To: design
Subject: kick-off, solar car kit

Schools and parents ask us for a first lesson in solar energy that never needs a battery. We want a small solar-powered car that a child from six years pushes together by hand, without tools or glue. It should roll straight ahead when the sun shines on it, and the child should see the works turn.

We are a toy moulder and plan 30,000 kits a year. Ground tool inserts hold 0.02 mm; everything else we mould holds 0.1 mm. What the child can't assemble goes together on a small hand bench, with no adjusting.

Targets:
- Built car within 130 x 120 x 80 mm and 110 g.
- Solar supply of 1.5 V and 0.165 W in full sun, nothing stored.
- At least 0.1 m/s on a smooth level floor, and a start from rest on a 1 in 20 ramp.
- The same parts can be rebuilt for a clearly different speed.
- 100 rebuilds without loose joints. The car stays together when lifted by any part.
- Thumbs press on its top with up to 50 N during building.
- A fall from a 0.75 m table may take it apart but not break it.
- Dry use, including a sunny windowsill at 60 °C.
- EN 71-1.

It must join our existing kits. These have 8.0 mm round holes on a 10 mm grid, with counterbores of 8.6 mm diameter and 0.8 mm depth. Their shafts are cross-shaped, 7.75 mm over arms 2 mm thick. Their 4 mm crank pins sit 10 mm from a wheel's axis. The powered part should lift off and serve other builds, mounted from below or by either side.

**Design reasoning**

**What the sun gives and what the wheels ask**

I start at the mass limit, 110 g or 1.08 N. The 1 in 20 ramp takes 0.054 N. Dry plastic bearings of 3.9 mm radius under wheels of 22 mm radius, with friction of 0.3, take 0.3 x 3.9/22 x 1.08 = 0.057 N. The tyres must therefore push with 0.11 N.

The supply is 1.5 V at 110 mA. Three silicon cells in series, at 0.5 V each, give the voltage. Strips of 54 x 6.4 mm add up to 10.4 cm², which catch about 1.04 W of full sun, so 16 % efficiency under the lid is enough. I choose a flat 1.5 V brushed motor, 24.4 mm across and 12.3 mm long, at 22 g. It runs free at about 2,500 rpm, which means 5.7 mN m per ampere, or 0.63 mN m at 110 mA. I count on 0.4 mN m after its own friction.

Straight on a wheel that gives 0.0004/0.022 = 0.018 N, and the car stands still. A worm would give the reduction in one step, but at some 40 % efficiency, and it would lock when a child pushes the car. One spur pair inside the powered part would need 135 teeth on an 8-tooth pinion, a 67.5 mm wheel at module 0.5. So I use two small spur pairs inside, 8:36 and 8:30, and a third, 20:40, outside where the child can reach it.

The whole ratio is 4.5 x 3.75 x 2 = 33.75. At 72 % efficiency the axle gets 0.4 x 33.75 x 0.72 = 9.7 mN m at stall, or 0.44 N at the tyres, four times the need. The free speed is 2,500/33.75 = 74 rpm, or 0.17 m/s. With the outer gears exchanged, the free speed is 0.68 m/s and the push 0.11 N: a fast build for level floors.

**Gears on a 10 mm grid**

At module 1, 20 and 40 teeth need 30 mm between centres, three grid steps. The drive outlet therefore stands straight above the rear axle. The large gear is 42 mm over its tips and shares the axle with the wheels, so a wheel must be larger than that. The drive shaft passes over the near tyre, which limits the wheel's radius to about 26 mm. I take 44 mm. The gear then clears the floor by only 1 mm, so this is a car for smooth floors.

The outer teeth are chamfered at the back and bevelled at the front, so a gear pushed on sideways finds its mate. A second 20-tooth gear on the far half of the axle acts as a stop. The axle floats 2 mm in all, and the outer pair keeps at least 0.6 mm of full-height tooth in contact. The tooth force is at most 0.7 N.

**A frame of rods**

A one-piece chassis would be stiffer but would teach nothing and fit no other build. I use 10 mm square rods and one wider deck. The deck, a beam of eight holes, carries the powered part; a five-hole rod lies across under it and holds two bearing blocks, 40 mm apart, for the 100 mm rear axle. A spine runs forward to the front axle, 70 mm ahead. Its next axle hole back is at 50 mm, where the tyres would hit the powered part. A three-hole rod ties spine and deck together, and its flank keeps the cross beam from turning on its single peg.

The deck is there for the thumb. A plain five-hole rod in its place would miss the 50 N. With the thumb on the middle of the lid, the rear axle takes 50 x 52/70 = 37 N, 5 mm behind the cross beam's edge. That would pry with 37 N on the beam's one peg, 5 mm inside that edge, which holds an estimated 33 N; over the rear axle it would grow to 50 N. More than about 6 mm to the side, the powered part would tip off the rod; more than about 26 mm ahead of the rear axle, the spine's pegs would start to draw. So the deck has wings, 26 mm across, under the powered part, arms that rest on the bearing blocks straight above the rear axle, and a beam that reaches over the front axle. A 1.5 mm top on 1.4 mm ribs keeps it to about 8 g.

A wide front axle would need another beam and two more blocks. The narrow one runs in the spine itself, with wheels 23 mm apart. At the centre of mass, about 20 mm ahead of the rear axle, the line between front and rear tyres still lies 38 mm from the middle.

**Joints that survive rebuilding**

A solid round peg with 0.1 mm interference would hold the rod's thin wall at 0.1/8 = 1.25 % stretch, and it would creep loose. My peg is a tube with a wall of about 1 mm and three gentle lobes, 8.10 mm over the lobes and 7.86 mm between them. The hole bends it, and it springs back. Wheels and outer gears grip the cross shafts in the same way: four small lands, 0.1 mm tight, on springy socket walls.

Rods, deck, blocks, shafts and wheels are ABS. Loose pegs and gears are acetal, which is springy and slides well. All are injection moulded at this volume. Rod moulds part at half height, so the holes widen by 1° from their waist to both faces; slide pins form the holes in the end faces. The deck's mould parts at its top, but its hole pins meet at half height too.

**The powered part**

The works must be visible, so case and lid are clear polycarbonate. The case is 60 x 30.4 mm, just long enough for the cells, with 1.5 mm walls. Its floor ends in 5 mm rounds; with 10 mm ones it would tip forward under a thumb 38 mm ahead of the rear axle. Polycarbonate cracks under steady stress. Its pegs therefore have only two lobes and spring oval, and the steel pin and axle are glued to it with a 0.05 mm gap, never pressed. Two pegs below and three on each side fit the grid.

The motor lies in a cradle between crush ribs, and two fingers of the lid keep it down. Its pinion has a thick hub that takes the press at 0.04/2 = 2 % strain; the toothed end is solid. The middle gear turns on a 1.5 mm steel pin. A 3 mm steel axle carries the output gear through both walls, and a clear sleeve glued on each end is both journal and socket. Axle and pin are cold headed from wire, since their collar and head are upset rather than cut.

The cells lie under the 1.2 mm lid in 1.6 mm of clear epoxy. That puts the brittle silicon near the middle of a 2.8 mm plate, where bending stresses it least. The resin cures warm, so that hot sun doesn't stretch the cells. Motor, cells and resin are bought. Two 0.9 mm leads run from the cells' tabs to the motor, and a third finger keeps the slack off the gears. There is no switch: shade stops the car.

**Building it**

On the bench, the output gear goes into its saddle and the axle is pressed through it. Motor, middle gear, pin and far sleeve follow; then the leads are soldered and the lid snaps on. The child builds the frame, then the axles, presses the powered part on, plugs in the drive shaft, slides the small gear into mesh and adds the last wheel. The car comes apart by hand. The powered part is glued inside and is replaced whole.

**Check against the brief**

- Size: met, 114 x 105.4 x 69.2 mm; 73 mm high with the gears exchanged.
- Mass: met by estimate, about 98 g. To be weighed.
- Supply: nothing is stored, but the power isn't shown. The bought cells are rated at just 1.5 V and 0.165 W, which leaves nothing for losses in lid and resin. Their output under the lid is to be tested; if it falls short, better cells are needed.
- Speed: met by calculation, 0.17 x (1 - 0.057/0.44) = 0.15 m/s at 110 g. To be tested.
- Straight run: not shown. Play lets the front axle stand up to 2.4° askew in the spine. If the car veers, that axle needs a longer bearing.
- Ramp: push met by calculation, 0.44 N against 0.11 N. Grip of the hard tyres is to be tested.
- Second speed: met by calculation, 0.68 x (1 - 0.057/0.11) = 0.33 m/s on the level. That build pushes with no more than the 1 in 20 ramp asks, so it may not start there.
- Visible works: met, through the clear case; the outer gears are open.
- 100 rebuilds: to be tested.
- Lifting: the bearing blocks are the weakest joints in the frame, at an estimated 7 N against 1.1 N of weight. The sleeve grips the drive shaft only lightly, and its hold has to be worked out against the same weight. To be tested.
- 50 N thumb: met by estimate on most of the lid ahead of the rear axle, to be tested; not shown over that axle and at the lid's front end; missed behind the axle, where the car tips back. The deck presses straight down on the bearings of both axles, so no peg of the frame is pried. The powered part's floor lies flat to 11.7 mm on each side and 38 mm ahead of the rear axle, and its two lower pegs hold an estimated 5 N each. It would tip at 11.7 x (1 + 10/50) = 14 mm to the side, and at 38 + 5 x (38 + 18)/50 = 44 mm ahead. The lid's flat top ends at 13 mm and 46 mm, and a thumb's middle stays some millimetres inside that, which at the front hangs on the pegs' grip, still to be measured. The deck's beam then bends with 31 N x 20 mm, or 24 MPa, at its first hole beyond the wings, where the counterbores thin its walls. With the thumb over the rear axle and at the lid's side, a wheel bends the ABS shaft with up to 32 N x 23.7 mm, or 36 MPa, too close to the 40 MPa or so at which ABS yields: the shaft needs a stronger plastic or a bearing nearer the wheel. Parts that draw press back together. A rest behind the rear axle, which stops the tipping but doesn't drag at the foot of a ramp, has still to be worked out; the model has none.
- Fall and 60 °C: to be tested.
- EN 71-1: to be tested. Wheel axles end inside the tyres' outer faces, and the only steel in reach is the gear pin's head, glued flush in the case wall.
- Kit fit: met as drawn, with 8.0 mm holes on the 10 mm grid, counterbores of 8.6 x 0.8 mm in deck and rods except in end holes and axle holes, shafts 7.75 mm over 2 mm arms, and 4.2 mm crank holes 10 mm from the axis.
- Other mountings: met from below and on the two front pegs of each side. A rod on the side peg above the drive outlet has no clearance to the sleeve, 10 - 5 - 5 mm, and may rub; the sleeve must become slimmer.
- Assembly: the child needs no tools or glue, but wheels take an estimated 20 to 25 N to slide, to be tried by six-year-olds. That the bench needs no adjusting is to be tested.
- 30,000 a year: met for one set of moulds, as 4 x 30,000 wheels are one a minute in 2,000 hours. Bench time is still to be worked out.

Three more weaknesses stay open. ABS shafts run dry in ABS holes and will wear; blocks and spine must become acetal unless a running test clears them. The sleeves run polycarbonate on polycarbonate with a trace of grease, and the same test must show their wear. The gears don't lock, so a child who spins a wheel spins the motor 34 times as fast; what the inner teeth then bear has to be worked out.

design.py (build123d, millimetres) builds the pieces and their assembly, and ends with product, the parts list, where each made piece names the folder of its shop programs. Its other words: bodies: what moves as one, the first standing still; joins: how the copies of a body hold; joints: a tree, each at 0 in the pose drawn; couples: gears, screws, belts and cables; rolls: how it runs on the floor; cables: drawn only; order: each copy with the way it comes from, and how far; show: about six seconds of the product at work; along: threaded on before the wire is fixed; in_place: wound, tied or threaded where it sits; yearly: how many are made in a year; spec: the ratings, loads, sizes and flows of such a product; drives: what moves each axis. Part 1 of 2:

FILE: design.py
"""Solar car from a push-together building kit: rod chassis, clear solar motor module, 20:40 gear pair, four wheels."""
from math import acos, atan2, cos, degrees, dist, pi, radians, sin, tan

from build123d import *


# ---- Moulding. Pegs, holes, sockets and gear bores come from ground pins and inserts and hold 0.02; other sizes hold 0.1.
DRAFT = 0.5
LEAN = tan(radians(DRAFT))
INSIDE_R, LEAD_IN = 0.5, 0.3
VEE_BASE = 0.4                                      # half the width of a V rib or crease

# ---- The kit's standard faces: hole, peg, cross shaft, cross socket. All grip by smooth faces that spring back.
GRID = 10                                           # hole pitch, and the side of a rod
HOLE = 8                                            # at its waist
HOLE_LEAN = tan(radians(2 * DRAFT))                 # a hole flares faster than a peg, so it grips the peg's springy end
MOUTH_D, MOUTH_DEPTH = 8.6, 0.8                     # counterbore that takes a peg's flange
RUN_PLAY = 0.25                                     # of a cross shaft in a hole
# A peg is a thin tube with three gentle lobes. The hole bends it round, and both spring back, so it grips again after every rebuild.
PEG_GRIP, PEG_RELIEF = 0.1, 0.14                    # interference over the lobes and play between them, at the hole's waist
LOBE_COUNT, LOBE_R = 3, 3.2
CASE_LOBES, CASE_PEG_GRIP = 2, 0.12                 # PC crazes under steady stress, so the case's pegs only spring oval, across the rod
PEG_BORE, PEG_LENGTH, PEG_LEAD = 5.8, 4.8, 0.8      # two short pegs can share a hole
CROSS_SPAN, CROSS_ARM, CROSS_CORE, CROSS_EDGE = HOLE - RUN_PLAY, 2, 3.4, 0.3    # over the arms, arm, across the inner corners, edge radius
SOCKET_D, SOCKET_WALL = 11.2, 0.9
SOCKET_SLOT, SOCKET_CORE = CROSS_ARM + 0.1, CROSS_CORE + 0.2
SOCKET_LEAD = 0.6                                   # chamfer all round the mouth that a shaft enters
SOCKET_GRIP, SOCKET_LAND_R = 0.1, 2.9               # four lands pinch two arms and bend the socket's walls; 20 to 25 N to slide
LAND_W, LAND_FOOT, LAND_RAMP = 1, 0.15, 0.5         # a land's flat top, its depth in the wall, its run-out
HUB_D = 14.4

# ---- Rods, adapters, red pegs, shafts
ROD_WALL, ROD_EDGE = 1, 0.3
CREASE_ANGLE, CREASE_DEPTH = 125, 0.15              # two creases in an end cell's hole, measured from the rod's end
POCKET_R, CROSS_RING_R = 0.4, 5.25
POCKET_DEPTH, CROSS_POCKET_DEPTH = 4, 3.4
ADAPTER_FOOT = 2
ADAPTER_SLIT_W, ADAPTER_SLIT_L = 1.4, 2.5
DECK_HOLES, DECK_BAYS, DECK_WING_W, DECK_ARM_W = 8, 5, 26, 48       # the first bay is that of the arms, the others lie in the wings
DECK_TOP, DECK_RIB, DECK_CORE_R, DECK_CORE_Y = 1.5, 1.4, 1, 3.1     # small cores between the holes keep the walls even
LONG_PEG = 6.8                                      # the adapter's peg, and a red peg on each side of its flange
RED_FLANGE_D = 8.4
END_HOLE, END_HOLE_DEPTH = HOLE + 0.06, LONG_PEG + 0.2      # drafted like a peg, as its mouth grips; a little easier, as that frame is thin
END_HOLE_LEAD, END_BORE = 0.2, PEG_BORE - 0.1       # the bore of the dual rod's pegs runs on into the end cells
LONG_AXLE, SHORT_AXLE, AXLE_END_R, AXLE_LEAD = 100, 30, 1, 0.3

# ---- Wheel; z = 0 is the middle of the tyre, +z points outward. Tyre and dish are one moulding.
WHEEL_D, WHEEL_W, CROWN, SHOULDER_R = 44, 8, 0.35, 1
TYRE_WALL, WHEEL_WEB = 1.6, 1.4
TREAD_COUNT, TREAD_W, TREAD_FROM, TREAD_DEPTH, TREAD_R = 20, 4.2, 0.8, 0.5, 0.9
TREAD_SLOPE, TREAD_FLARE = 0.06, 0.2
SIDEWALL_R, DISH_LIP_R, DISH_LIP_Z, DISH_R, DISH_Z = 15.6, 13.5, 2.8, 12.4, 0.8
HUB_END, HUB_RECESS = -6, 1
CRANK_COUNT, CRANK_R, CRANK_HOLE, CRANK_TUBE_D, CRANK_TUBE_END = 3, 10, 4.2, 6.3, -5.5
DIMPLE_DEPTH = 0.4
WHEEL_RIB, WHEEL_RIB_END = 1, -3

# ---- Outer gears; z = 0 is the back, +z the bevelled face
PRESSURE_ANGLE, DEDENDUM = 20, 1.25
KIT_MODULE, RED_TEETH, BLUE_TEETH, KIT_BACKLASH = 1, 20, 40, 0.2
KIT_GEAR_W, KIT_SPUR_W, KIT_HUB_W = 7.5, 3, 4.6
TIP_CHAMFER = 0.7                                   # at the back of each tooth
BEVEL_HEIGHTS = (4.8, 6.4, KIT_GEAR_W)
RED_BEVEL = [(8.5, 10.2), (7.7, 9), (6.5, 7.3)]     # root and tip radius at those heights
BLUE_BEVEL = [(18.3, 19.5), (17.2, 18), (15.5, 16)]
RED_RECESS_R, BLUE_RECESS_R, BLUE_NOTCH_D = 5.8, 13.4, 3
BLUE_WEB, BLUE_RIM_R = 1.6, 17.2                    # cored back of the blue gear

# ---- Places on the car
AXLE_Z = WHEEL_D / 2
REAR, FRONT = (0, AXLE_Z), (7 * GRID, AXLE_Z)
OUTPUT = (0, AXLE_Z + KIT_MODULE * (RED_TEETH + BLUE_TEETH) / 2)
CROSS_BEAM_X, SHORT_ROD_X, SPINE_X, SPINE_PEG_X = GRID, 2 * GRID, 5 * GRID, 4 * GRID
UPPER_Z = AXLE_Z + GRID
ADAPTER_Y = 2 * GRID
GEAR_GAP, SPACER_GAP = 1.4, 0.6                     # between the frame and the two gears on the rear axle
GEAR_Y, SPACER_Y = [ADAPTER_Y + GRID / 2 + gap for gap in (GEAR_GAP, SPACER_GAP)]
REAR_WHEEL_Y, FRONT_WHEEL_Y = 48.7, 11.5
REAR_TURN, FRONT_TURN = 4, 268

# ---- Module case, drawn in the car's frame
CASE_X, CASE_L, CASE_W = 18, 60, 30.4
CASE_WALL, CASE_CORNER, CASE_DRAFT = 1.5, 3, 1
FLOOR_Z, SEAM_Z = UPPER_Z + GRID / 2, 66.2
FLOOR_CURVE, CHIN_X = 5, 43.7                      # the chin is the front wall under the cross tube
SIDE_PEG_XS, SIDE_PEG_Z = (0, 2 * GRID, 4 * GRID), OUTPUT[1] + GRID
BASE_PEG_XS = (0, 2 * GRID)
TUBE_X, TUBE_D, TUBE_L, TUBE_EDGE = 47.5, 10.4, 30.6, 0.4
RELIEF_D, RELIEF_Y = 13.4, 14.55                    # the side wall is sunk round each end of the tube
THRUST_D = 8.4                                      # flat boss that a sleeve's shoulder runs on
RIB, RIB_TOP_Z = 1.5, 59.4                          # thickness at the floor, and top
FLOOR_RIB_Z = 45                                    # top of the rib under the output
SADDLE_Y, SADDLE_W, SADDLE_GAP = -2, 9.6, 0.3       # the output gear's hub lies in it until the axle is in
CRUSH, CRUSH_LEAD = 0.2, 0.8                        # ribs that grip the motor for good: interference, run-out
STOP_W = 2.6
CRADLE_YS, CRADLE_TOP_Z, CRADLE_GAP = (-8.5, -2.5), 50, 8
MOTOR_END_PLAY = 0.15                               # taken up by crush ribs
BOSS_PLAY, SLOT_ANGLE = 0.1, 88.5                   # slot for the motor's front boss
PIN_RIB_W, PIN_RIB_Y = 5, 12.1

# ---- Lid and its hooks
LID_TOP_Z, LID_WALL, LID_EDGE = 69.2, 1.2, 2
LID_UNDER_Z = LID_TOP_Z - LID_WALL
SIDE_HOOK_XS = (GRID, 3 * GRID)
HOOK_W, HOOK_T, HOOK_PLAY = 4.6, 1.1, 0.1
BARB_Z, BARB, BARB_H, BARB_LAND, BARB_PLAY = 61.7, 0.5, 1.3, 0.3, 0.2
WINDOW_W, WINDOW_H = 5, 1.6
PANEL_W, PANEL_DEPTH, PANEL_MARGIN = 6.4, 0.4, 0.3
GROOVE_W, GROOVE_DEPTH = 1.9, 0.15
FINGER_OFFSET, FINGER_W, FINGER_T, FINGER_GAP = 5, 3, 1.2, 0.2

# ---- Solar cells and leads
CELL_L, CELL_W, CELL_T, CELL_PITCH = 54, 6.4, 0.3, 8.7
RIBBON_W, RIBBON_T, RIBBON_CLEAR = 1.5, 0.12, 0.5
TAB_DROP, LEAD_D = 3, 0.9
POTTING_T = 1.6                                     # clear resin behind the cells puts them in the middle of a 2.8 plate
CELL_Z = LID_UNDER_Z

# ---- Motor, RF-300 size; z = 0 is its front face, +z the shaft
MOTOR, MOTOR_FACE_Y = (2 * GRID, 50.8), 0.4
MOTOR_D, MOTOR_L, CAN_EDGE, CAN_WALL = 24.4, 12.3, 0.8, 0.5
MOTOR_BOSS_D, MOTOR_BOSS_H = 6.2, 1.5
MOUNT_PITCH, MOUNT_D, MOUNT_DEPTH = 16, 1.7, 1      # its two tapped holes stay unused
MOTOR_SHAFT_D, MOTOR_SHAFT_L, SHAFT_PLAY = 2, 5, 0.06
PLATE_SUNK, TAIL_STEPS = 0.3, ((6.8, 0.9), (4.8, 1.4))      # rear bearing boss: diameter, height
BRUSH_X, BRUSH_SLOT, BRUSH_DEPTH = 7.6, (7.2, 3.4), 0.5
RIVET_AT, RIVET_D, RIVET_H, RIVET_PIT = (6.3, 5.5), 2.2, 0.25, 0.8
VENT_R, VENT_W, VENT_ANGLE, VENT_DEPTH = 4.3, 1.1, 60, 2
PLATE_HOLE_AT, PLATE_HOLE_D = (2.8, -5.6), 1.7
STAKE_COUNT, STAKE_ANGLE, STAKE_W, STAKE_L = 4, 35, 2.4, 1  # where the can's rim is staked over the plate
TAG_X, TAG_Z, TAG_TOP, TAG_W, TAG_T = 2, -10.4, 14.2, 1.5, 0.4      # solder tags

# ---- Inner gears: 8 to 36 teeth, then 8 to 30 coarser ones
SMALL_TEETH, COMPOUND_TEETH, OUTPUT_TEETH = 8, 36, 30
FIRST_MODULE, SECOND_MODULE = 0.5, 0.6
# In modules. The teeth run free 0.14 under their centres, and stay in contact to 0.2 (first pair) and 0.26 (second) over: play and tolerance.
FINE_SHIFT, SMALL_ADDENDUM, LARGE_ADDENDUM = 0.5, 0.9, 1.15
FINE_BACKLASH, FINE_CLEARANCE = 0.28, 0.4
SMALL_ROOT, LARGE_ROOT = 0.25, 0.6                                  # height of the round at the roots
PINION_Y, PINION_W, PINION_HUB_D, PINION_HUB_L = 2.2, 3.2, 4.8, 3.3         # the plain shaft bottoms in the hub; the toothed end is solid
PINION_PRESS = 0.04                                                 # 2 % strain in the hub
COMPOUND_Y, COMPOUND_SMALL_W, COMPOUND_LARGE_W = 2, 4.4, 1.6
OUTPUT_GEAR_Y, OUTPUT_GEAR_W, OUTPUT_HUB_D, OUTPUT_HUB_L = 5.1, 2.6, 6.4, 11
PIN_D, PIN_L, PIN_BODY_D, PIN_HEAD_D, PIN_HEAD_L = 1.5, 7.6, 2.5, 3.6, 0.7
PIN_SEAT_Y, PIN_PLAY, END_FLOAT, PIN_LEAD = 14.3, 0.1, 0.2, 0.2
GLUE_GAP = 0.05                                                     # on the diameter: steel is glued into PC, which cracks round a tight pin

# ---- Output: the steel axle runs through both walls, and a sleeve bottoms on each end
CROSS_AXLE_D, CROSS_AXLE_L = 3, 32
KNURL_RISE = 0.05                                                   # on the diameter; the axle's straight knurl is drawn plain
OUTPUT_PRESS = 0.03                                                 # with the knurl 2.7 % at its crests, in acetal
COLLAR_D, COLLAR_L = 4.4, 1.2                                       # stops the output gear
KEY_GROOVE_D, KEY_GROOVE_W, KEY_GROOVE_Y = 2.6, 0.8, 14.6           # ring groove that keys the glue against a pull
SLEEVE_D, SLEEVE_L, SLEEVE_Y, SLEEVE_EDGE = 10, 9.6, 15.5, 0.2
JOURNAL_D, JOURNAL_L = 6, 6.3
JOURNAL_PLAY = 0.18                                                 # 0.2 with the journal's draft
SLEEVE_FLOOR, SLEEVE_FOOT, SLEEVE_EASE = 1.5, 2.6, 0.14
SLEEVE_GRIP, SLEEVE_LAND_L = 0.08, 3.5                              # two lands: their interference over a shaft's tips, and their length

# ---- Drive in full sun: the cells limit the motor's stall torque (N m); its free speed is in rpm
MOTOR_STALL, MOTOR_RPM, EFFICIENCY = 0.0004, 2500, 0.72

FIRST_RATIO, SECOND_RATIO, KIT_RATIO = COMPOUND_TEETH / SMALL_TEETH, OUTPUT_TEETH / SMALL_TEETH, BLUE_TEETH / RED_TEETH
RATIO = FIRST_RATIO * SECOND_RATIO * KIT_RATIO
FIRST_CENTRES, SECOND_CENTRES = FIRST_MODULE * (SMALL_TEETH + COMPOUND_TEETH) / 2, SECOND_MODULE * (SMALL_TEETH + OUTPUT_TEETH) / 2
SPAN = dist(MOTOR, OUTPUT)
COMPOUND_LINE = atan2(MOTOR[1] - OUTPUT[1], MOTOR[0] - OUTPUT[0]) + acos((SPAN ** 2 + SECOND_CENTRES ** 2 - FIRST_CENTRES ** 2) / (2 * SPAN * SECOND_CENTRES))
COMPOUND = (OUTPUT[0] + SECOND_CENTRES * cos(COMPOUND_LINE), OUTPUT[1] + SECOND_CENTRES * sin(COMPOUND_LINE))
PIN_Y = COMPOUND_Y + COMPOUND_SMALL_W + COMPOUND_LARGE_W + END_FLOAT
PIN_SEAT = PIN_SEAT_Y - PIN_Y
GEAR_PIN_PROFILE = [(0, -PIN_L), (PIN_D / 2 - PIN_LEAD, -PIN_L), (PIN_D / 2, PIN_LEAD - PIN_L), (PIN_D / 2, 0), (PIN_BODY_D / 2 - PIN_LEAD / 2, 0),
                    (PIN_BODY_D / 2, PIN_LEAD), (PIN_BODY_D / 2, PIN_SEAT), (PIN_HEAD_D / 2, PIN_SEAT), (PIN_HEAD_D / 2, PIN_SEAT + PIN_HEAD_L - PIN_LEAD),
                    (PIN_HEAD_D / 2 - PIN_LEAD, PIN_SEAT + PIN_HEAD_L), (0, PIN_SEAT + PIN_HEAD_L)]
PIN_BORES = [(MOTOR_FACE_Y, PIN_D + GLUE_GAP), (PIN_Y, PIN_BODY_D + GLUE_GAP), (PIN_SEAT_Y, PIN_HEAD_D + RUN_PLAY)]     # in the case: from y outward, diameter
AXLE_END, COLLAR_AT = CROSS_AXLE_L / 2, OUTPUT_HUB_L - OUTPUT_GEAR_Y
CROSS_AXLE_PROFILE = [(0, -AXLE_END), (CROSS_AXLE_D / 2 - LEAD_IN, -AXLE_END), (CROSS_AXLE_D / 2, LEAD_IN - AXLE_END), (CROSS_AXLE_D / 2, COLLAR_AT),
                      (COLLAR_D / 2, COLLAR_AT), (COLLAR_D / 2, COLLAR_AT + COLLAR_L - LEAD_IN), (CROSS_AXLE_D / 2, COLLAR_AT + COLLAR_L),
                      (CROSS_AXLE_D / 2, AXLE_END - LEAD_IN), (CROSS_AXLE_D / 2 - LEAD_IN, AXLE_END), (0, AXLE_END)]
BOTTOM, TOP = (Align.CENTER, Align.CENTER, Align.MIN), (Align.CENTER, Align.CENTER, Align.MAX)


def corner(sketch, point):
    """The sketch's vertex nearest to a point."""
    return sketch.vertices().sort_by_distance(point)[0]


def hook_planes():
    """A plane at the seam for each of the six hooks: origin on the case's outer face, x outward, y up."""
    sides = [((x, s * CASE_W / 2, SEAM_Z), (0, s, 0)) for x in SIDE_HOOK_XS for s in (-1, 1)]
    ends = [((CASE_X + s * CASE_L / 2, 0, SEAM_Z), (s, 0, 0)) for s in (-1, 1)]
    return [Plane(at, x_dir=out, z_dir=Vector(out).cross(Vector(0, 0, 1))) for at, out in sides + ends]


def across(y):
    """The plane at y with x along the car and its own y up; it extrudes toward the gear side."""
    return Plane.XZ.offset(-y)


def cross_section(span, arm, core):
    """The kit's cross, with its inner corners filled."""
    with BuildSketch() as cross:
        Rectangle(span, arm)
        Rectangle(arm, span)
        Rectangle(core, core, rotation=45)
    return cross.sketch


def socket_section():
    """Cross socket between four springy corner walls, with a window behind each."""
    with BuildSketch() as socket:
        Circle(SOCKET_D / 2)
        add(cross_section(2 * SOCKET_D, SOCKET_SLOT + 2 * SOCKET_WALL, SOCKET_CORE + 2 * SOCKET_WALL), mode=Mode.SUBTRACT)
        add(cross_section(2 * SOCKET_D, SOCKET_SLOT, SOCKET_CORE))
        Circle(SOCKET_D / 2, mode=Mode.INTERSECT)
    return socket.sketch


def vee(crest, way):
    """V-shaped rib or groove along z whose crest runs through these (x, z); way is 1 if it points to +x, -1 if to -x."""
    with BuildPart() as rib:
        for x, z in crest:
            with BuildSketch(Plane.XY.offset(z)):
                with Locations((x - way * VEE_BASE, 0)):
                    RegularPolygon(VEE_BASE, 4)
        loft(ruled=True)
    return rib.part


def land_section(face, start, end):
    """Section in x and z of a land whose face lies at this x; it ramps out of the wall at both ends."""
    with BuildSketch(Plane.XZ) as section:
        Polygon((face, start + LAND_RAMP), (face + LAND_FOOT, start), (face + 2 * LAND_FOOT, start), (face + 2 * LAND_FOOT, end),
                (face + LAND_FOOT, end), (face, end - LAND_RAMP), align=None)
    return section.sketch


def socket_lands(start, end):
    """Four flat lands that pinch two arms of a cross shaft."""
    section = land_section((CROSS_ARM - SOCKET_GRIP) / 2, start, end)
    with BuildPart() as land:
        extrude(section, amount=LAND_W / 2, both=True)
    return [Location((0, s * SOCKET_LAND_R), turn) * land.part for s in (-1, 1) for turn in (0, 180)]


def tip_lands(start, end):
    """Two hollow lands, at the ends of one slot, that pinch a pair of a cross shaft's tips."""
    section = land_section((CROSS_SPAN - SLEEVE_GRIP) / 2, start, end)
    with BuildPart() as lands:
        revolve(section, axis=Axis.Z)
        Box(SOCKET_SLOT + 2 * LAND_FOOT, SLEEVE_D, SLEEVE_L, align=BOTTOM, mode=Mode.INTERSECT)
    return lands.part


def socket_lead(plane):
    """Chamfer along all four slots of a socket whose mouth lies in the plane: it centres a cross shaft and turns it into line."""
    with BuildPart() as lead:
        for z, flare in ((-1.5 * SOCKET_LEAD, -SOCKET_LEAD), (0, 2 * SOCKET_LEAD)):
            with BuildSketch(plane.offset(z)):
                add(cross_section(SOCKET_D - 2 * SOCKET_LEAD, SOCKET_SLOT + flare, SOCKET_CORE + flare))
        loft(ruled=True)
    return lead.part


def gear_section(module, teeth, backlash, shift=0, addendum=1, dedendum=DEDENDUM, round_h=0):
    """Involute gear with a tooth on +x; backlash is that of the pair, addendum, dedendum and round_h are in modules."""
    angle, pitch = radians(PRESSURE_ANGLE), module * teeth / 2
    base, tip, root = pitch * cos(angle), pitch + module * (addendum + shift), pitch - module * (dedendum - shift)
    thick = module * (pi / 2 + 2 * shift * tan(angle)) - backlash / 2

    def flank(r):
        roll = acos(min(base / r, 1))
        return thick / 2 / pitch + tan(angle) - angle - tan(roll) + roll

    def at(r, a):
        return r * cos(a), r * sin(a)

    foot, step = root + module * round_h, 2 * pi / teeth
    start = max(base, foot)
    # A flank is one arc, or two on a pinion, where the involute curves most
    radii = [start + (tip - start) * f for f in ((0, 0.5, 1) if teeth > SMALL_TEETH else (0, 0.1, 0.3, 0.65, 1))]
    with BuildLine() as tooth:
        for s in (-1, 1):
            for k in range(0, len(radii) - 1, 2):
                ThreePointArc(*[at(r, s * flank(r)) for r in radii[k:k + 3]])
            if foot < base:
                Line(at(foot, s * flank(base)), at(base, s * flank(base)))
        Line(at(tip, -flank(tip)), at(tip, flank(tip)))
        if round_h:
            ThreePointArc(at(foot, flank(start)), at(root, step / 2), at(foot, step - flank(start)))
        else:
            Line(at(root, flank(start)), at(root, step - flank(start)))
    with BuildSketch() as gear:
        make_face([edge.rotate(Axis.Z, k * degrees(step)) for k in range(teeth) for edge in tooth.edges()])
    return gear.sketch


def meshing(turn, teeth, mate_teeth, centre, mate_centre):
    """Angle of a gear that meshes with one standing at turn; all seen from the gear side."""
    line = degrees(atan2(mate_centre[1] - centre[1], mate_centre[0] - centre[0]))
    return line + 180 + 180 / mate_teeth + (line - turn) * teeth / mate_teeth


def peg(plane, length=PEG_LENGTH, sunk=0, lobes=LOBE_COUNT, grip=PEG_GRIP):
    """The kit's hollow peg, standing on the plane and rooted sunk below it; one lobe points along the plane's -x."""
    crest, body, below, above = (HOLE + grip) / 2, (HOLE - PEG_RELIEF) / 2, (GRID / 2 + sunk) * LEAN, GRID / 2 * LEAN
    tip = (crest + 2 * below, length)
    with BuildPart() as post:
        with Locations((0, 0, -sunk)):
            Cone(body + below, body - above, GRID + sunk, align=BOTTOM)
            with PolarLocations(crest - LOBE_R, lobes, start_angle=180):
                Cone(LOBE_R + below, LOBE_R - above, GRID + sunk, rotation=(0, 0, 180), align=BOTTOM)
        # Bore and rounded tip
        with BuildSketch(Plane.XZ) as section:
            Polygon((PEG_BORE / 2, -sunk), (tip[0], -sunk), tip, (PEG_BORE / 2 + (length + sunk) * LEAN, length), align=None)
            fillet(corner(section, tip), PEG_LEAD)
        revolve(axis=Axis.Z, mode=Mode.INTERSECT)
    return plane * post.part


def end_hole(plane):
    """The kit's hole with a lead-in, sunk into a rod's end face, which lies in the plane."""
    mouth, floor = [END_HOLE / 2 + (GRID / 2 - depth) * LEAN for depth in (0, END_HOLE_DEPTH)]
    with BuildPart() as hole:
        with BuildSketch(Plane.XZ):
            Polygon((0, -END_HOLE_DEPTH), (floor, -END_HOLE_DEPTH), (mouth, -END_HOLE_LEAD), (mouth + END_HOLE_LEAD, 0), (0, 0), align=None)
        revolve(axis=Axis.Z)
    return plane * hole.part


def kit_hole(counterbored):
    """The kit's hole along z through one cell, drafted from its waist to both mouths."""
    with BuildPart() as hole:
        Cone(HOLE / 2, HOLE / 2 + GRID * HOLE_LEAN, GRID, align=BOTTOM)
        if counterbored:
            with Locations((0, 0, GRID / 2 - MOUTH_DEPTH)):
                Cone(MOUTH_D / 2, MOUTH_D / 2 + 2 * GRID * LEAN, GRID / 2, align=BOTTOM)
        mirror(about=Plane.XY)
    return hole.part


def rod_pocket(left, right):
    """The coring between two cells of a rod: it passes round each hole that runs along z."""
    depth = POCKET_DEPTH if left == right else CROSS_POCKET_DEPTH
    levels = []
    for z in (0, depth):
        inset = 2 * z * LEAN
        with BuildSketch(Plane.XY.offset(z)) as outline:
            Rectangle(GRID - 2 * inset, GRID - 2 * (ROD_WALL + inset))
            with Locations([(x, 0) for x, way in ((-GRID / 2, left), (GRID / 2, right)) if way == "z"]):
                Circle(GRID / 2 + inset, mode=Mode.SUBTRACT)
            fillet(outline.vertices(), POCKET_R)
        levels.append(outline.sketch.faces().sort_by(Axis.Y))
    with BuildPart() as pocket:
        for mouth, floor in zip(*levels):
            loft([mouth, floor], ruled=True)
    return pocket.part


def rod(holes, end_pegs=False, top_peg=False):
    """A rod along x with a hole along "z" or "y" in each cell, cored from both z faces; its ends have holes or pegs, its middle may have a peg on top."""
    length = GRID * len(holes)
    cells = [(GRID * (k - (len(holes) - 1) / 2), way) for k, way in enumerate(holes)]
    crease = vee([(HOLE / 2 + CREASE_DEPTH + abs(z) * HOLE_LEAN, z) for z in (-GRID, 0, GRID)], 1)
    with BuildPart() as coring:
        for (x0, way0), (x1, way1) in zip(cells, cells[1:]):
            with Locations(((x0 + x1) / 2, 0, -GRID / 2)):
                add(rod_pocket(way0, way1))
        for x in [x for x, way in cells if way == "y"]:
            with Locations((x, 0, 0)):
                Cylinder(CROSS_RING_R, GRID, rotation=(90, 0, 0), mode=Mode.SUBTRACT)
        mirror(about=Plane.XY)
        if top_peg:
            Cone(GRID / 2 - ROD_EDGE, GRID / 2 - ROD_EDGE - 4 * GRID * LEAN, GRID, align=BOTTOM, mode=Mode.SUBTRACT)
    with BuildPart() as bar:
        with BuildSketch():
            RectangleRounded(length, GRID, ROD_EDGE)
        extrude(amount=GRID / 2, taper=DRAFT)
        mirror(about=Plane.XY)
        add(coring.part, mode=Mode.SUBTRACT)
        for x, way in cells:
            with Locations(Location((x, 0, 0), (0 if way == "z" else 90, 0, 0))):
                add(kit_hole(counterbored=way == "y" if end_pegs else abs(x) < length / 2 - GRID), mode=Mode.SUBTRACT)
        if top_peg:
            add(peg(Plane.XY.offset(GRID / 2)))
        for s in (-1, 1):
            end = Plane((s * length / 2, 0, 0), x_dir=(0, 1, 0), z_dir=(s, 0, 0))
            if end_pegs:
                add(peg(end, sunk=ROD_EDGE))
                with BuildSketch(end):
                    Circle(END_BORE / 2)
                extrude(amount=-GRID / 2, mode=Mode.SUBTRACT)
            else:
                add([Location((s * (length - GRID) / 2, 0), 90 - s * 90 + turn) * crease for turn in (-CREASE_ANGLE, CREASE_ANGLE)], mode=Mode.SUBTRACT)
                add(end_hole(end), mode=Mode.SUBTRACT)
    return bar.part


def make_five_hole_rod():
    return rod("zzzzz")


def make_three_hole_rod():
    return rod("zyz", top_peg=True)     # the middle hole is turned to take the spine's peg, and the peg over it ties both to the deck


def make_dual_rod():
    return rod("zyzyz", end_pegs=True)


def make_deck():
    """The upper beam, about its hole over the rear axle: its wings carry the module's floor, its arms rest on the two bearing blocks."""
    length, wing_l = GRID * DECK_HOLES, GRID * (DECK_BAYS - 0.5) + DECK_RIB / 2
    with BuildPart() as deck:
        # Beam, wings and arms, drafted from the top
        for x, l, w in (((length - GRID) / 2, length, GRID), (wing_l / 2, wing_l, DECK_WING_W), (0, GRID + DECK_RIB, DECK_ARM_W)):
            with BuildSketch(Plane.XY.offset(GRID / 2)):
                with Locations((x, 0)):
                    RectangleRounded(l, w, ROD_EDGE)
            extrude(amount=-GRID, taper=DRAFT)
        # Cored from below; the ribs run across the beam between its holes
        with BuildSketch(Plane.XY.offset(-GRID / 2)):
            for k in range(DECK_BAYS):
                reach = (DECK_WING_W if k else DECK_ARM_W) / 2 - DECK_RIB - GRID / 2
                with Locations([(k * GRID, s * (GRID + reach) / 2) for s in (-1, 1)]):
                    RectangleRounded(GRID - DECK_RIB, reach, POCKET_R)
            with Locations([((k + 0.5) * GRID, s * DECK_CORE_Y) for k in range(DECK_HOLES - 1) for s in (-1, 1)]):
                Circle(DECK_CORE_R)
        extrude(amount=GRID - DECK_TOP, taper=DRAFT, mode=Mode.SUBTRACT)
        for k in range(DECK_HOLES):
            with Locations((k * GRID, 0, 0)):
                add(kit_hole(counterbored=0 < k < DECK_HOLES - 1), mode=Mode.SUBTRACT)
    return deck.part


def make_axle_adapter():
    """Bearing block about the origin, with a foot that carries a split peg one grid step along +x."""
    with BuildPart() as adapter:
        with BuildSketch(Plane.XY.offset(-GRID / 2)):
            RectangleRounded(GRID, GRID, ROD_EDGE)
        extrude(amount=GRID, taper=DRAFT)
        with BuildSketch(Plane.XY.offset(-GRID / 2)):
            with Locations((GRID / 2, 0)):
                RectangleRounded(2 * GRID, GRID, ROD_EDGE)
        extrude(amount=-ADAPTER_FOOT, taper=DRAFT)
        add(peg(Plane((GRID, 0, -GRID / 2)), LONG_PEG))
        with BuildSketch(Plane.XZ):
            with Locations((GRID, LONG_PEG - GRID / 2)):
                SlotOverall(2 * ADAPTER_SLIT_L, ADAPTER_SLIT_W, rotation=90)
            Circle(HOLE / 2)
        extrude(amount=GRID, both=True, mode=Mode.SUBTRACT)
    return adapter.part


def make_red_peg():
    """Two long pegs back to back, with a flange between them that lies in the lower rod's counterbore."""
    with BuildPart() as pin:
        with BuildSketch():
            Circle(RED_FLANGE_D / 2)
            Circle(PEG_BORE / 2, mode=Mode.SUBTRACT)
        extrude(amount=MOUTH_DEPTH / 2)
        add(peg(Plane.XY.offset(MOUTH_DEPTH / 2), LONG_PEG))
        mirror(about=Plane.XY)
    return pin.part


def cross_shaft(length):
    """Cross shaft along z, about its middle, with rounded edges and tips, and a chamfer round each end."""
    with BuildPart() as blunt:
        for z, flare in ((-length / 2, -1), (2 * AXLE_LEAD - length / 2, 1), (length / 2 - 2 * AXLE_LEAD, 1), (length / 2, -1)):
            with BuildSketch(Plane.XY.offset(z)):
                add(cross_section(GRID, CROSS_ARM + 2 * flare * AXLE_LEAD, CROSS_CORE + 2 * flare * AXLE_LEAD))
        loft(ruled=True)
    with BuildPart() as shaft:
        with BuildSketch() as section:
            add(cross_section(2 * CROSS_SPAN, CROSS_ARM, CROSS_CORE))
            Circle(CROSS_SPAN / 2, mode=Mode.INTERSECT)
            fillet([v for v in section.vertices() if min(abs(v.X), abs(v.Y)) > CROSS_EDGE and max(abs(v.X), abs(v.Y)) > CROSS_CORE], CROSS_EDGE)
        extrude(amount=length / 2, both=True)
        with BuildSketch(Plane.XZ) as outline:
            Rectangle(HOLE / 2, length, align=(Align.MIN, Align.CENTER))
            fillet(outline.vertices().group_by(Axis.X)[-1], AXLE_END_R)
        revolve(axis=Axis.Z, mode=Mode.INTERSECT)
        add(blunt.part, mode=Mode.INTERSECT)
    return shaft.part


def make_long_axle():
    return cross_shaft(LONG_AXLE)


def make_short_axle():
    return cross_shaft(SHORT_AXLE)


def make_wheel():
    r, w, ease = WHEEL_D / 2, WHEEL_W / 2, WHEEL_W * LEAN
    back, between_tubes = DISH_Z - WHEEL_WEB, 180 / CRANK_COUNT
    rim_root, hub_root = (r - TYRE_WALL - 4 * ease, w - WHEEL_WEB), (HUB_D / 2, back)
    with BuildPart() as wheel:
        # Crowned tyre, sidewall, dish and hub, open on the inner side
        with BuildSketch(Plane.XZ) as section:
            with BuildLine():
                ThreePointArc((r - CROWN, -w), (r, 0), (r - CROWN, w))
                Polyline((r - CROWN, w), (SIDEWALL_R, w), (DISH_LIP_R, DISH_LIP_Z), (DISH_R + 3 * ease, DISH_LIP_Z), (DISH_R, DISH_Z), (0, DISH_Z),
                         (0, HUB_END), (HUB_D / 2 - ease, HUB_END), hub_root, (DISH_R + WHEEL_WEB, back),
                         (DISH_R + WHEEL_WEB + 3 * ease, DISH_LIP_Z - WHEEL_WEB), (SIDEWALL_R + INSIDE_R, w - WHEEL_WEB),
                         rim_root, (r - TYRE_WALL, -w), (r - CROWN, -w))
            make_face()
            fillet(corner(section, (r, w)), SHOULDER_R)
            fillet(corner(section, (SIDEWALL_R, w)), 2 * SHOULDER_R)
            fillet([corner(section, point) for point in ((DISH_R, DISH_Z), rim_root)], INSIDE_R)
        revolve(axis=Axis.Z)
        # Three ribs, from the hub to the dish and on to the tyre
        for start, top in ((HUB_D / 2 - WHEEL_RIB, DISH_Z - WHEEL_WEB / 2), (DISH_LIP_R, DISH_LIP_Z - WHEEL_WEB / 8)):
            with BuildSketch(Plane.XY.offset(WHEEL_RIB_END)):
                with PolarLocations(start, CRANK_COUNT, start_angle=between_tubes):
                    Rectangle(r - TYRE_WALL + WHEEL_RIB / 2 - start, WHEEL_RIB, align=(Align.MIN, Align.CENTER))
            extrude(amount=top - WHEEL_RIB_END, taper=-DRAFT)
        # Three tubes for crank pins, and a dimple between each two
        with BuildSketch(Plane.XY.offset(back)):
            with PolarLocations(CRANK_R, CRANK_COUNT):
                Circle(CRANK_TUBE_D / 2)
        extrude(amount=CRANK_TUBE_END - back, taper=DRAFT)
        with BuildSketch(Plane.XY.offset(DISH_Z)):
            with PolarLocations(CRANK_R, CRANK_COUNT):
                Circle(CRANK_HOLE / 2)
        extrude(amount=CRANK_TUBE_END - DISH_Z, taper=DRAFT, mode=Mode.SUBTRACT)
        with BuildSketch(Plane.XY.offset(DISH_Z)):
            with PolarLocations(CRANK_R, CRANK_COUNT, start_angle=between_tubes):
                Circle(CRANK_HOLE / 2)
        extrude(amount=-DIMPLE_DEPTH, taper=30, mode=Mode.SUBTRACT)
        # Cross socket
        extrude(socket_section(), amount=WHEEL_W, both=True, mode=Mode.SUBTRACT)
        with Locations((0, 0, HUB_END)):
            Cone(SOCKET_D / 2 + 4 * ease, SOCKET_D / 2 + ease, HUB_RECESS, align=BOTTOM, mode=Mode.SUBTRACT)
        add(socket_lead(Plane((0, 0, HUB_END + HUB_RECESS), z_dir=(0, 0, -1))), mode=Mode.SUBTRACT)
        add(socket_lands(HUB_END + HUB_RECESS + SOCKET_LEAD, DISH_Z))
        # Two staggered rows of tread pockets, open to the sides
        narrow, wide = TREAD_W / 2 - TREAD_FLARE, TREAD_W / 2 + TREAD_FLARE
        with BuildPart(mode=Mode.PRIVATE) as pocket:
            with BuildSketch(Plane((r - TREAD_DEPTH, 0, 0), x_dir=(0, 1, 0), z_dir=(1, 0, TREAD_SLOPE))) as outline:
                Polygon((-narrow, TREAD_FROM), (narrow, TREAD_FROM), (wide, w + SHOULDER_R), (-wide, w + SHOULDER_R), align=None)
                fillet(outline.vertices().group_by(Axis.Y)[0], TREAD_R)
            extrude(amount=2 * TREAD_DEPTH, dir=(1, 0, 0))
        with PolarLocations(0, TREAD_COUNT):
            add(pocket.part, mode=Mode.SUBTRACT)
        with PolarLocations(0, TREAD_COUNT, start_angle=180 / TREAD_COUNT):
            add(pocket.part, rotation=(180, 0, 0), mode=Mode.SUBTRACT)
    return wheel.part


def kit_gear(teeth, bevel, recess_r):
    """Spur teeth that are chamfered at the back and curve over a bevelled face, a recess in that face, and a cross socket."""
    pitch, spur = KIT_MODULE * teeth / 2, gear_section(KIT_MODULE, teeth, KIT_BACKLASH)
    back = gear_section(KIT_MODULE, teeth, KIT_BACKLASH + TIP_CHAMFER / 2, addendum=1 - TIP_CHAMFER / KIT_MODULE)
    rings = [back, Pos(0, 0, TIP_CHAMFER) * spur, Pos(0, 0, KIT_SPUR_W) * spur]
    for z, (root, tip) in zip(BEVEL_HEIGHTS, bevel):
        shrink = root / (pitch - DEDENDUM * KIT_MODULE)
        rings.append(Pos(0, 0, z) * gear_section(KIT_MODULE * shrink, teeth, KIT_BACKLASH * shrink, addendum=(tip / shrink - pitch) / KIT_MODULE))
    with BuildPart() as gear:
        loft(rings, ruled=True)
        with BuildSketch(Plane.XY.offset(KIT_GEAR_W)):
            Circle(recess_r)
        extrude(amount=KIT_HUB_W - KIT_GEAR_W, taper=2 * DRAFT, mode=Mode.SUBTRACT)
        extrude(socket_section(), amount=KIT_GEAR_W, mode=Mode.SUBTRACT)
        add(socket_lead(Plane((0, 0, 0), z_dir=(0, 0, -1))), mode=Mode.SUBTRACT)
        add(socket_lands(SOCKET_LEAD, KIT_HUB_W))
    return gear.part


def make_red_gear():
    return kit_gear(RED_TEETH, RED_BEVEL, RED_RECESS_R)


def make_blue_gear():
    blank, web, ease = kit_gear(BLUE_TEETH, BLUE_BEVEL, BLUE_RECESS_R), KIT_HUB_W - BLUE_WEB, GRID * LEAN
    step = BLUE_RECESS_R + BLUE_WEB
    with BuildPart() as gear:
        add(blank)
        # The back is cored between hub and rim
        with BuildSketch(Plane.XZ) as coring:
            Polygon((HUB_D / 2 - ease, 0), (BLUE_RIM_R, 0), (BLUE_RIM_R - ease, web), (BLUE_RIM_R - BLUE_WEB / 2, KIT_HUB_W), (step + ease, KIT_HUB_W),
                    (step, web), (HUB_D / 2, web), align=None)
            fillet(coring.vertices().filter_by(lambda v: v.Y > web / 2), INSIDE_R)
        revolve(axis=Axis.Z, mode=Mode.SUBTRACT)
        with BuildSketch(Plane.XY.offset(KIT_GEAR_W)):
            with Locations((0, INSIDE_R - BLUE_RECESS_R)):
                Circle(BLUE_NOTCH_D / 2)
        extrude(amount=-BLUE_WEB, taper=2 * DRAFT, mode=Mode.SUBTRACT)
    return gear.part


def tub(inset):
    """The case's body, inset from its outer faces: wide at the seam, stepped in under the cross tube, round at both ends of the floor."""
    rear, front, floor, top = CASE_X - CASE_L / 2 + inset, CASE_X + CASE_L / 2 - inset, FLOOR_Z + inset, SEAM_Z
    with BuildPart() as lower:
        with BuildSketch(Plane.XY.offset(top)):
            with Locations((rear, 0)):
                Rectangle(CHIN_X - inset - rear, CASE_W - 2 * inset, align=(Align.MIN, Align.CENTER))
        extrude(amount=floor - top, taper=CASE_DRAFT)
        fillet(lower.edges().group_by(Axis.Z)[0].filter_by(Axis.Y), FLOOR_CURVE - inset)
        sides = lower.faces().sort_by(Axis.Y)
        fillet([e for f in (sides[0], sides[-1]) for e in f.edges() if e.center().Z < OUTPUT[1] + GRID], CASE_CORNER - inset)
    with BuildPart() as body:
        with BuildSketch(Plane.XY.offset(top)):
            with Locations((CASE_X, 0)):
                RectangleRounded(front - rear, CASE_W - 2 * inset, CASE_CORNER - inset)
        extrude(amount=OUTPUT[1] - top, taper=CASE_DRAFT)
        split(bisect_by=Plane.YZ.offset(CASE_X))
        add(lower.part)
    return body.part


def cross_tube(diameter, length, taper, edge=0):
    """The cross tube's outside or bore, drafted from its middle to both ends."""
    with BuildPart() as tube:
        with Locations(Location((TUBE_X, 0, OUTPUT[1]), (90, 0, 0))):
            Cone(diameter / 2, diameter / 2 - length / 2 * tan(radians(taper)), length / 2, align=BOTTOM)
        if edge:
            fillet(tube.edges().group_by(Axis.Y)[0], edge)
        mirror(about=Plane.XZ)
    return tube.part


def make_case():
    cheek = MOTOR_D / 2 + RIB / 2
    crest = [((z - MOTOR[1]) * LEAN - CRUSH / 2, z) for z in (FLOOR_Z, RIB_TOP_Z - 3 * CRUSH_LEAD)]
    motor_rib = vee(crest + [(VEE_BASE, RIB_TOP_Z)], -1)
    with BuildPart() as ribs:
        # Cradle that the motor lies in
        with BuildSketch(Plane.XY.offset(FLOOR_Z)):
            with Locations([(MOTOR[0] + s * (cheek + CRADLE_GAP / 2) / 2, y) for s in (-1, 1) for y in CRADLE_YS]):
                Rectangle(cheek - CRADLE_GAP / 2, RIB)
        extrude(amount=CRADLE_TOP_Z - FLOOR_Z, taper=DRAFT)
        with Locations(Location((MOTOR[0], 0, MOTOR[1]), (90, 0, 0))):
            Cylinder(MOTOR_D / 2, CASE_W, mode=Mode.SUBTRACT)
        # Rib across the floor under the output, and the saddle for the output gear's hub
        with BuildSketch(Plane.XY.offset(FLOOR_Z)):
            with Locations((OUTPUT[0], SADDLE_Y)):
                Rectangle(RIB, CASE_W / 2, align=(Align.CENTER, Align.MAX))
        extrude(amount=FLOOR_RIB_Z - FLOOR_Z, taper=DRAFT)
        with BuildSketch(Plane.XY.offset(FLOOR_Z)):
            with Locations((OUTPUT[0], SADDLE_Y)):
                Rectangle(SADDLE_W, RIB)
        extrude(amount=OUTPUT[1] - RIB - FLOOR_Z, taper=DRAFT)
        with Locations(Location((OUTPUT[0], 0, OUTPUT[1]), (90, 0, 0))):
            Cylinder(OUTPUT_HUB_D / 2 + SADDLE_GAP, CASE_W, mode=Mode.SUBTRACT)
        # Two cheeks, the middle wall, stops behind the motor's rear plate, and the rib that holds the gear pin
        with BuildSketch(Plane.XY.offset(FLOOR_Z)):
            with Locations([(MOTOR[0] + s * cheek, MOTOR_FACE_Y + RIB) for s in (-1, 1)]):
                Rectangle(RIB, CASE_W / 2 + RIB, align=(Align.CENTER, Align.MAX))
            with Locations((MOTOR[0], MOTOR_FACE_Y)):
                Rectangle(2 * cheek, RIB, align=(Align.CENTER, Align.MIN))
            with Locations([(MOTOR[0] + s * (cheek - STOP_W / 2), MOTOR_FACE_Y - MOTOR_L - MOTOR_END_PLAY) for s in (-1, 1)]):
                Rectangle(STOP_W, 2 * RIB, align=(Align.CENTER, Align.MAX))
            with Locations((COMPOUND[0], PIN_RIB_Y)):
                Rectangle(PIN_RIB_W, 2 * RIB, align=(Align.CENTER, Align.MIN))
        extrude(amount=RIB_TOP_Z - FLOOR_Z, taper=DRAFT)
        # Crush ribs: two on each cheek grip the can at its widest, one on each stop presses it to the middle wall
        for s in (-1, 1):
            add([Location((MOTOR[0] + s * MOTOR_D / 2, y), 90 - s * 90) * motor_rib for y in CRADLE_YS])
            add(Location((MOTOR[0] + s * (MOTOR_D / 2 - 2 * CAN_WALL), MOTOR_FACE_Y - MOTOR_L), -90) * motor_rib)
        with BuildSketch(across(0)):
            with Locations(MOTOR):
                Circle((MOTOR_BOSS_D + BOSS_PLAY) / 2)
                Trapezoid(MOTOR_BOSS_D + BOSS_PLAY + 2 * GRID / tan(radians(SLOT_ANGLE)), GRID, SLOT_ANGLE, rotation=180, align=(Align.CENTER, Align.MAX))
        extrude(amount=-2 * RIB, mode=Mode.SUBTRACT)
        add(tub(CASE_WALL / 2), mode=Mode.INTERSECT)
    with BuildPart() as room:
        add(tub(CASE_WALL))
        add(cross_tube(TUBE_D, TUBE_L, DRAFT), mode=Mode.SUBTRACT)
    with BuildPart() as case:
        add(tub(0))
        for s in (-1, 1):
            with Locations(Plane((TUBE_X, s * RELIEF_Y, OUTPUT[1]), z_dir=(0, s, 0))):
                Cone(RELIEF_D / 2 - CASE_WALL / 2, RELIEF_D / 2 + CASE_WALL / 2, CASE_WALL, align=BOTTOM, mode=Mode.SUBTRACT)
            with Locations(Plane((OUTPUT[0], s * CASE_W / 2, OUTPUT[1]), z_dir=(0, s, 0))):
                Cylinder(THRUST_D / 2, CASE_WALL / 2, align=TOP)
            for x in SIDE_PEG_XS:
                add(peg(Plane((x, s * CASE_W / 2, SIDE_PEG_Z), x_dir=(0, 0, 1), z_dir=(0, s, 0)), sunk=1, lobes=CASE_LOBES, grip=CASE_PEG_GRIP))
        add(cross_tube(TUBE_D, TUBE_L, DRAFT, TUBE_EDGE))
        for x in BASE_PEG_XS:
            add(peg(Plane((x, 0, FLOOR_Z), x_dir=(0, 1, 0), z_dir=(0, 0, -1)), sunk=1, lobes=CASE_LOBES, grip=CASE_PEG_GRIP))
        add(room.part, mode=Mode.SUBTRACT)
        add(ribs.part)
        add(cross_tube(HOLE, TUBE_L + 1, -DRAFT), mode=Mode.SUBTRACT)
        # Bearings of the two sleeves, and the gear pin's stepped seat
        with Locations([Plane((OUTPUT[0], s * CASE_W / 2, OUTPUT[1]), z_dir=(0, s, 0)) for s in (-1, 1)]):
            CounterSinkHole((JOURNAL_D + JOURNAL_PLAY) / 2, (JOURNAL_D + JOURNAL_PLAY) / 2 + LEAD_IN, 2 * CASE_WALL, 90)
        for y, diameter in PIN_BORES:
            with BuildSketch(across(y)):
                with Locations(COMPOUND):
                    Circle(diameter / 2)
            extrude(amount=-CASE_W, mode=Mode.SUBTRACT)
        # A sunk panel with a window for each hook
        sill = BARB_Z - SEAM_Z - WINDOW_H
        for plane in hook_planes():
            with Locations(plane):
                with Locations((-PANEL_DEPTH, sill - PANEL_MARGIN)):
                    Box(CASE_WALL, GRID, PANEL_W, align=(Align.MIN, Align.MIN, Align.CENTER), mode=Mode.SUBTRACT)
                with Locations((0, sill)):
                    Box(3 * CASE_WALL, WINDOW_H, WINDOW_W, align=(Align.CENTER, Align.MIN, Align.CENTER), mode=Mode.SUBTRACT)
    return case.part


def lid_tray():
    """The room inside the lid's skirt."""
    with BuildPart() as tray:
        with BuildSketch(Plane.XY.offset(SEAM_Z)):
            with Locations((CASE_X, 0)):
                RectangleRounded(CASE_L - 2 * CASE_WALL, CASE_W - 2 * CASE_WALL, CASE_CORNER - CASE_WALL)
        extrude(amount=LID_UNDER_Z - SEAM_Z, taper=CASE_DRAFT)
    return tray.part


def make_lid():
    face, barb, root = -CASE_WALL - HOOK_PLAY, BARB_Z - BARB_PLAY - SEAM_Z, LID_UNDER_Z + HOOK_PLAY - SEAM_Z
    with BuildPart() as lid:
        with BuildSketch(Plane.XY.offset(SEAM_Z)):
            with Locations((CASE_X, 0)):
                RectangleRounded(CASE_L, CASE_W, CASE_CORNER)
        extrude(amount=LID_TOP_Z - SEAM_Z, taper=CASE_DRAFT)
        fillet(lid.edges().group_by(Axis.Z)[-1], LID_EDGE)
        add(lid_tray(), mode=Mode.SUBTRACT)
        # Groove for the cells' ribbon
        with Locations((CASE_X, 0, LID_UNDER_Z)):
            Box(GROOVE_W, CASE_W - 3 * CASE_WALL, 2 * GROOVE_DEPTH, mode=Mode.SUBTRACT)
        # Six hooks that hang inside the case wall, each with a lead-in under its barb
        with BuildPart(mode=Mode.PRIVATE) as hook:
            with BuildSketch():
                Polygon((face - HOOK_T - 2 * GRID * LEAN, root), (face - HOOK_T, barb - BARB_H), (face - HOOK_PLAY, barb - BARB_H), (face + BARB, barb - BARB_LAND),
                        (face + BARB, barb), (face, barb), (face, 0), (face + BARB, 0), (face + BARB, root), align=None)
            extrude(amount=HOOK_W, both=True)
            with BuildSketch(Plane.XZ.offset(-root)):
                Rectangle(GRID, HOOK_W)
            extrude(amount=GRID, taper=CASE_DRAFT, mode=Mode.INTERSECT)
        with Locations(hook_planes()):
            add(hook.part)
        # Fingers reach down between the cells: two trap the motor, a third keeps the black lead's slack from the gears
        with BuildPart(mode=Mode.PRIVATE) as fingers:
            with BuildSketch(Plane.XY.offset(LID_UNDER_Z)):
                with Locations([(MOTOR[0] + s * FINGER_OFFSET, -CELL_PITCH / 2) for s in (-1, 1)], (MOTOR[0] + FINGER_OFFSET, CELL_PITCH / 2)):
                    Rectangle(FINGER_W, FINGER_T)
            extrude(amount=RIB_TOP_Z - LID_UNDER_Z, taper=DRAFT)
            with Locations(Location((MOTOR[0], 0, MOTOR[1]), (90, 0, 0))):
                Cylinder(MOTOR_D / 2 + FINGER_GAP, MOTOR_L, align=BOTTOM, mode=Mode.SUBTRACT)
        add(fingers.part)
    return lid.part


def make_solar_cell():
    with BuildPart() as cell:
        Box(CELL_L, CELL_W, CELL_T, align=TOP)
    return cell.part


def ribbon(points):
    """Tinned copper ribbon whose section in y and z has these corners; z = 0 is the cells' face."""
    with BuildPart() as strip:
        with BuildSketch(Plane.YZ):
            Polygon(*points, align=None)
        extrude(amount=RIBBON_W / 2, both=True)
    return strip.part


def make_cell_link():
    """From the face of one cell to the back of the next."""
    t, step, end = RIBBON_T, CELL_PITCH - CELL_W / 2 - RIBBON_CLEAR, CELL_PITCH + CELL_W / 4
    return ribbon([(-CELL_W / 2, 0), (step - t, 0), (step - t, -CELL_T - t), (end, -CELL_T - t), (end, -CELL_T), (step, -CELL_T), (step, t), (-CELL_W / 2, t)])


def make_minus_tab():
    t, edge = RIBBON_T, CELL_W / 2 + RIBBON_CLEAR
    return ribbon([(-CELL_W / 2, 0), (edge - t, 0), (edge - t, -TAB_DROP), (edge, -TAB_DROP), (edge, t), (-CELL_W / 2, t)])


def make_plus_tab():
    t, edge = RIBBON_T, -CELL_W / 2 - RIBBON_CLEAR
    return ribbon([(edge, -TAB_DROP), (edge + t, -TAB_DROP), (edge + t, -CELL_T - t), (CELL_W / 4, -CELL_T - t), (CELL_W / 4, -CELL_T), (edge, -CELL_T)])


def make_potting():
    """Clear resin, poured over the cells in the upturned lid; the two tabs stand out of it."""
    string = [(make_solar_cell(), (-1, 0, 1)), (make_cell_link(), (-1, 0)), (make_plus_tab(), (-1,)), (make_minus_tab(), (1,))]
    tray, lid = lid_tray(), make_lid()
    with BuildPart() as resin:
        add(tray)
        split(bisect_by=Plane.XY.offset(LID_UNDER_Z - POTTING_T))
        add(lid, mode=Mode.SUBTRACT)
        for piece, rows in string:
            with Locations([(CASE_X, k * CELL_PITCH, CELL_Z) for k in rows]):
                add(piece, mode=Mode.SUBTRACT)
    return resin.part


def make_motor():
    """Can with its front boss and solder tags, and the stamped rear plate. Its y points down in the car."""
    rim = Plane((0, 0, -MOTOR_L), x_dir=(1, 0, 0), z_dir=(0, 0, -1))
    plate = rim.offset(-PLATE_SUNK)
    with BuildPart() as motor:
        Cylinder(MOTOR_D / 2, MOTOR_L, align=TOP)
        fillet(motor.edges().group_by(Axis.Z)[-1], CAN_EDGE)
        Cylinder(MOTOR_BOSS_D / 2, MOTOR_BOSS_H, align=BOTTOM)
        with GridLocations(MOUNT_PITCH, 0, 2, 1):
            Hole(MOUNT_D / 2, MOUNT_DEPTH)
        with BuildSketch(rim):
            Circle(MOTOR_D / 2 - CAN_WALL)
        extrude(amount=-PLATE_SUNK, mode=Mode.SUBTRACT)
        for diameter, height in TAIL_STEPS:
            with Locations(plate):
                Cylinder(diameter / 2, height, align=BOTTOM)
            fillet(motor.edges().group_by(Axis.Z)[0], CAN_EDGE / 2)
        with BuildSketch(plate):
            with GridLocations(2 * RIVET_AT[0], 2 * RIVET_AT[1], 2, 2):
                Circle(RIVET_D / 2)
        extrude(amount=RIVET_H, taper=30)
        with BuildSketch(plate.offset(RIVET_H)):
            with GridLocations(2 * RIVET_AT[0], 2 * RIVET_AT[1], 2, 2):
                Circle(RIVET_PIT / 2)
        extrude(amount=-RIVET_H, mode=Mode.SUBTRACT)
        with BuildSketch(rim):
            with PolarLocations(MOTOR_D / 2, STAKE_COUNT, start_angle=STAKE_ANGLE):
                Rectangle(STAKE_L, STAKE_W)
        extrude(amount=-2 * PLATE_SUNK, mode=Mode.SUBTRACT)
        with BuildSketch(plate):
            with GridLocations(2 * BRUSH_X, 0, 2, 1):
                SlotOverall(*BRUSH_SLOT, rotation=90)
        extrude(amount=-BRUSH_DEPTH, mode=Mode.SUBTRACT)
        with BuildSketch(plate):
            for middle in (0, 180):
                SlotArc(Edge.make_circle(VENT_R, start_angle=middle - VENT_ANGLE / 2, end_angle=middle + VENT_ANGLE / 2), VENT_W)
            with Locations(PLATE_HOLE_AT):
                Circle(PLATE_HOLE_D / 2)
        extrude(amount=-VENT_DEPTH, mode=Mode.SUBTRACT)
        with Locations([(s * TAG_X, -TAG_TOP, TAG_Z) for s in (-1, 1)]):
            Box(TAG_T, TAG_TOP - MOTOR_D / 2 + CAN_WALL, TAG_W, align=(Align.CENTER, Align.MIN, Align.CENTER))
        with Locations((0, 0, CAN_WALL - MOTOR_L)):
            Cylinder((MOTOR_SHAFT_D + SHAFT_PLAY) / 2, 2 * MOTOR_L, align=BOTTOM, mode=Mode.SUBTRACT)
    return motor.part

def make_motor_shaft():
    start = CAN_WALL + SHAFT_PLAY - MOTOR_L
    with BuildPart() as shaft:
        with Locations((0, 0, start)):
            Cylinder(MOTOR_SHAFT_D / 2, MOTOR_SHAFT_L - start, align=BOTTOM)
        chamfer(shaft.edges().filter_by(GeomType.CIRCLE), PIN_LEAD)
    return shaft.part


def make_gear_pin():
    """z = 0 is the shoulder that limits the compound gear's end float; the head seats in the case's far wall."""
    with BuildPart() as pin:
        with BuildSketch(Plane.XZ):
            Polygon(*GEAR_PIN_PROFILE, align=None)
        revolve(axis=Axis.Z)
    return pin.part


def make_cross_axle():
    """About its middle, with the collar on +z and a ring groove inside each sleeve."""
    with BuildPart() as axle:
        with BuildSketch(Plane.XZ):
            Polygon(*CROSS_AXLE_PROFILE, align=None)
            with Locations([(KEY_GROOVE_D / 2, s * KEY_GROOVE_Y) for s in (-1, 1)]):
                Rectangle(CROSS_AXLE_D, KEY_GROOVE_W, align=(Align.MIN, Align.CENTER), mode=Mode.SUBTRACT)
        revolve(axis=Axis.Z)
    return axle.part


def fine_ring(module, teeth, start):
    """Section of an inner gear at z = start. Its roots are round, and lie the clearance below its mate's tips; all backlash comes off the large gear."""
    if teeth == SMALL_TEETH:
        section = gear_section(module, teeth, 0, FINE_SHIFT, SMALL_ADDENDUM, LARGE_ADDENDUM + FINE_CLEARANCE, SMALL_ROOT)
    else:
        section = gear_section(module, teeth, 2 * FINE_BACKLASH * module, -FINE_SHIFT, LARGE_ADDENDUM, SMALL_ADDENDUM + FINE_CLEARANCE, LARGE_ROOT)
    return Pos(0, 0, start) * section


def fine_bore(diameter, length, lead):
    """Bore from z = 0 to length, with a lead-in at both ends."""
    r = diameter / 2
    with BuildPart() as bore:
        with BuildSketch(Plane.XZ):
            Polygon((0, 0), (r + lead, 0), (r, lead), (r, length - lead), (r + lead, length), (0, length), align=None)
        revolve(axis=Axis.Z)
    return bore.part


def make_pinion():
    """A thick hub takes the press, so the teeth beyond it carry no hoop strain."""
    teeth, bore = fine_ring(FIRST_MODULE, SMALL_TEETH, PINION_HUB_L), (MOTOR_SHAFT_D - PINION_PRESS) / 2
    with BuildPart() as pinion:
        Cone(PINION_HUB_D / 2 - PINION_HUB_L * LEAN, PINION_HUB_D / 2, PINION_HUB_L, align=BOTTOM)
        extrude(teeth, amount=PINION_W)
        with Locations(Plane((0, 0, 0), z_dir=(0, 0, -1))):
            CounterSinkHole(bore, bore + PIN_LEAD, MOTOR_FACE_Y + MOTOR_SHAFT_L - PINION_Y, 90)
    return pinion.part


def make_compound_gear():
    small, large = fine_ring(SECOND_MODULE, SMALL_TEETH, 0), fine_ring(FIRST_MODULE, COMPOUND_TEETH, COMPOUND_SMALL_W)
    with BuildPart() as gear:
        extrude(small, amount=COMPOUND_SMALL_W)
        extrude(large, amount=COMPOUND_LARGE_W)
        add(fine_bore(PIN_D + PIN_PLAY, COMPOUND_SMALL_W + COMPOUND_LARGE_W, PIN_LEAD / 2), mode=Mode.SUBTRACT)
    return gear.part


def make_output_gear():
    teeth = fine_ring(SECOND_MODULE, OUTPUT_TEETH, 0)
    with BuildPart() as gear:
        extrude(teeth, amount=OUTPUT_GEAR_W)
        with BuildSketch(Plane.XY.offset(OUTPUT_GEAR_W)):
            Circle(OUTPUT_HUB_D / 2)
        extrude(amount=OUTPUT_HUB_L - OUTPUT_GEAR_W, taper=DRAFT)
        add(fine_bore(CROSS_AXLE_D - OUTPUT_PRESS, OUTPUT_HUB_L, LEAD_IN), mode=Mode.SUBTRACT)
    return gear.part
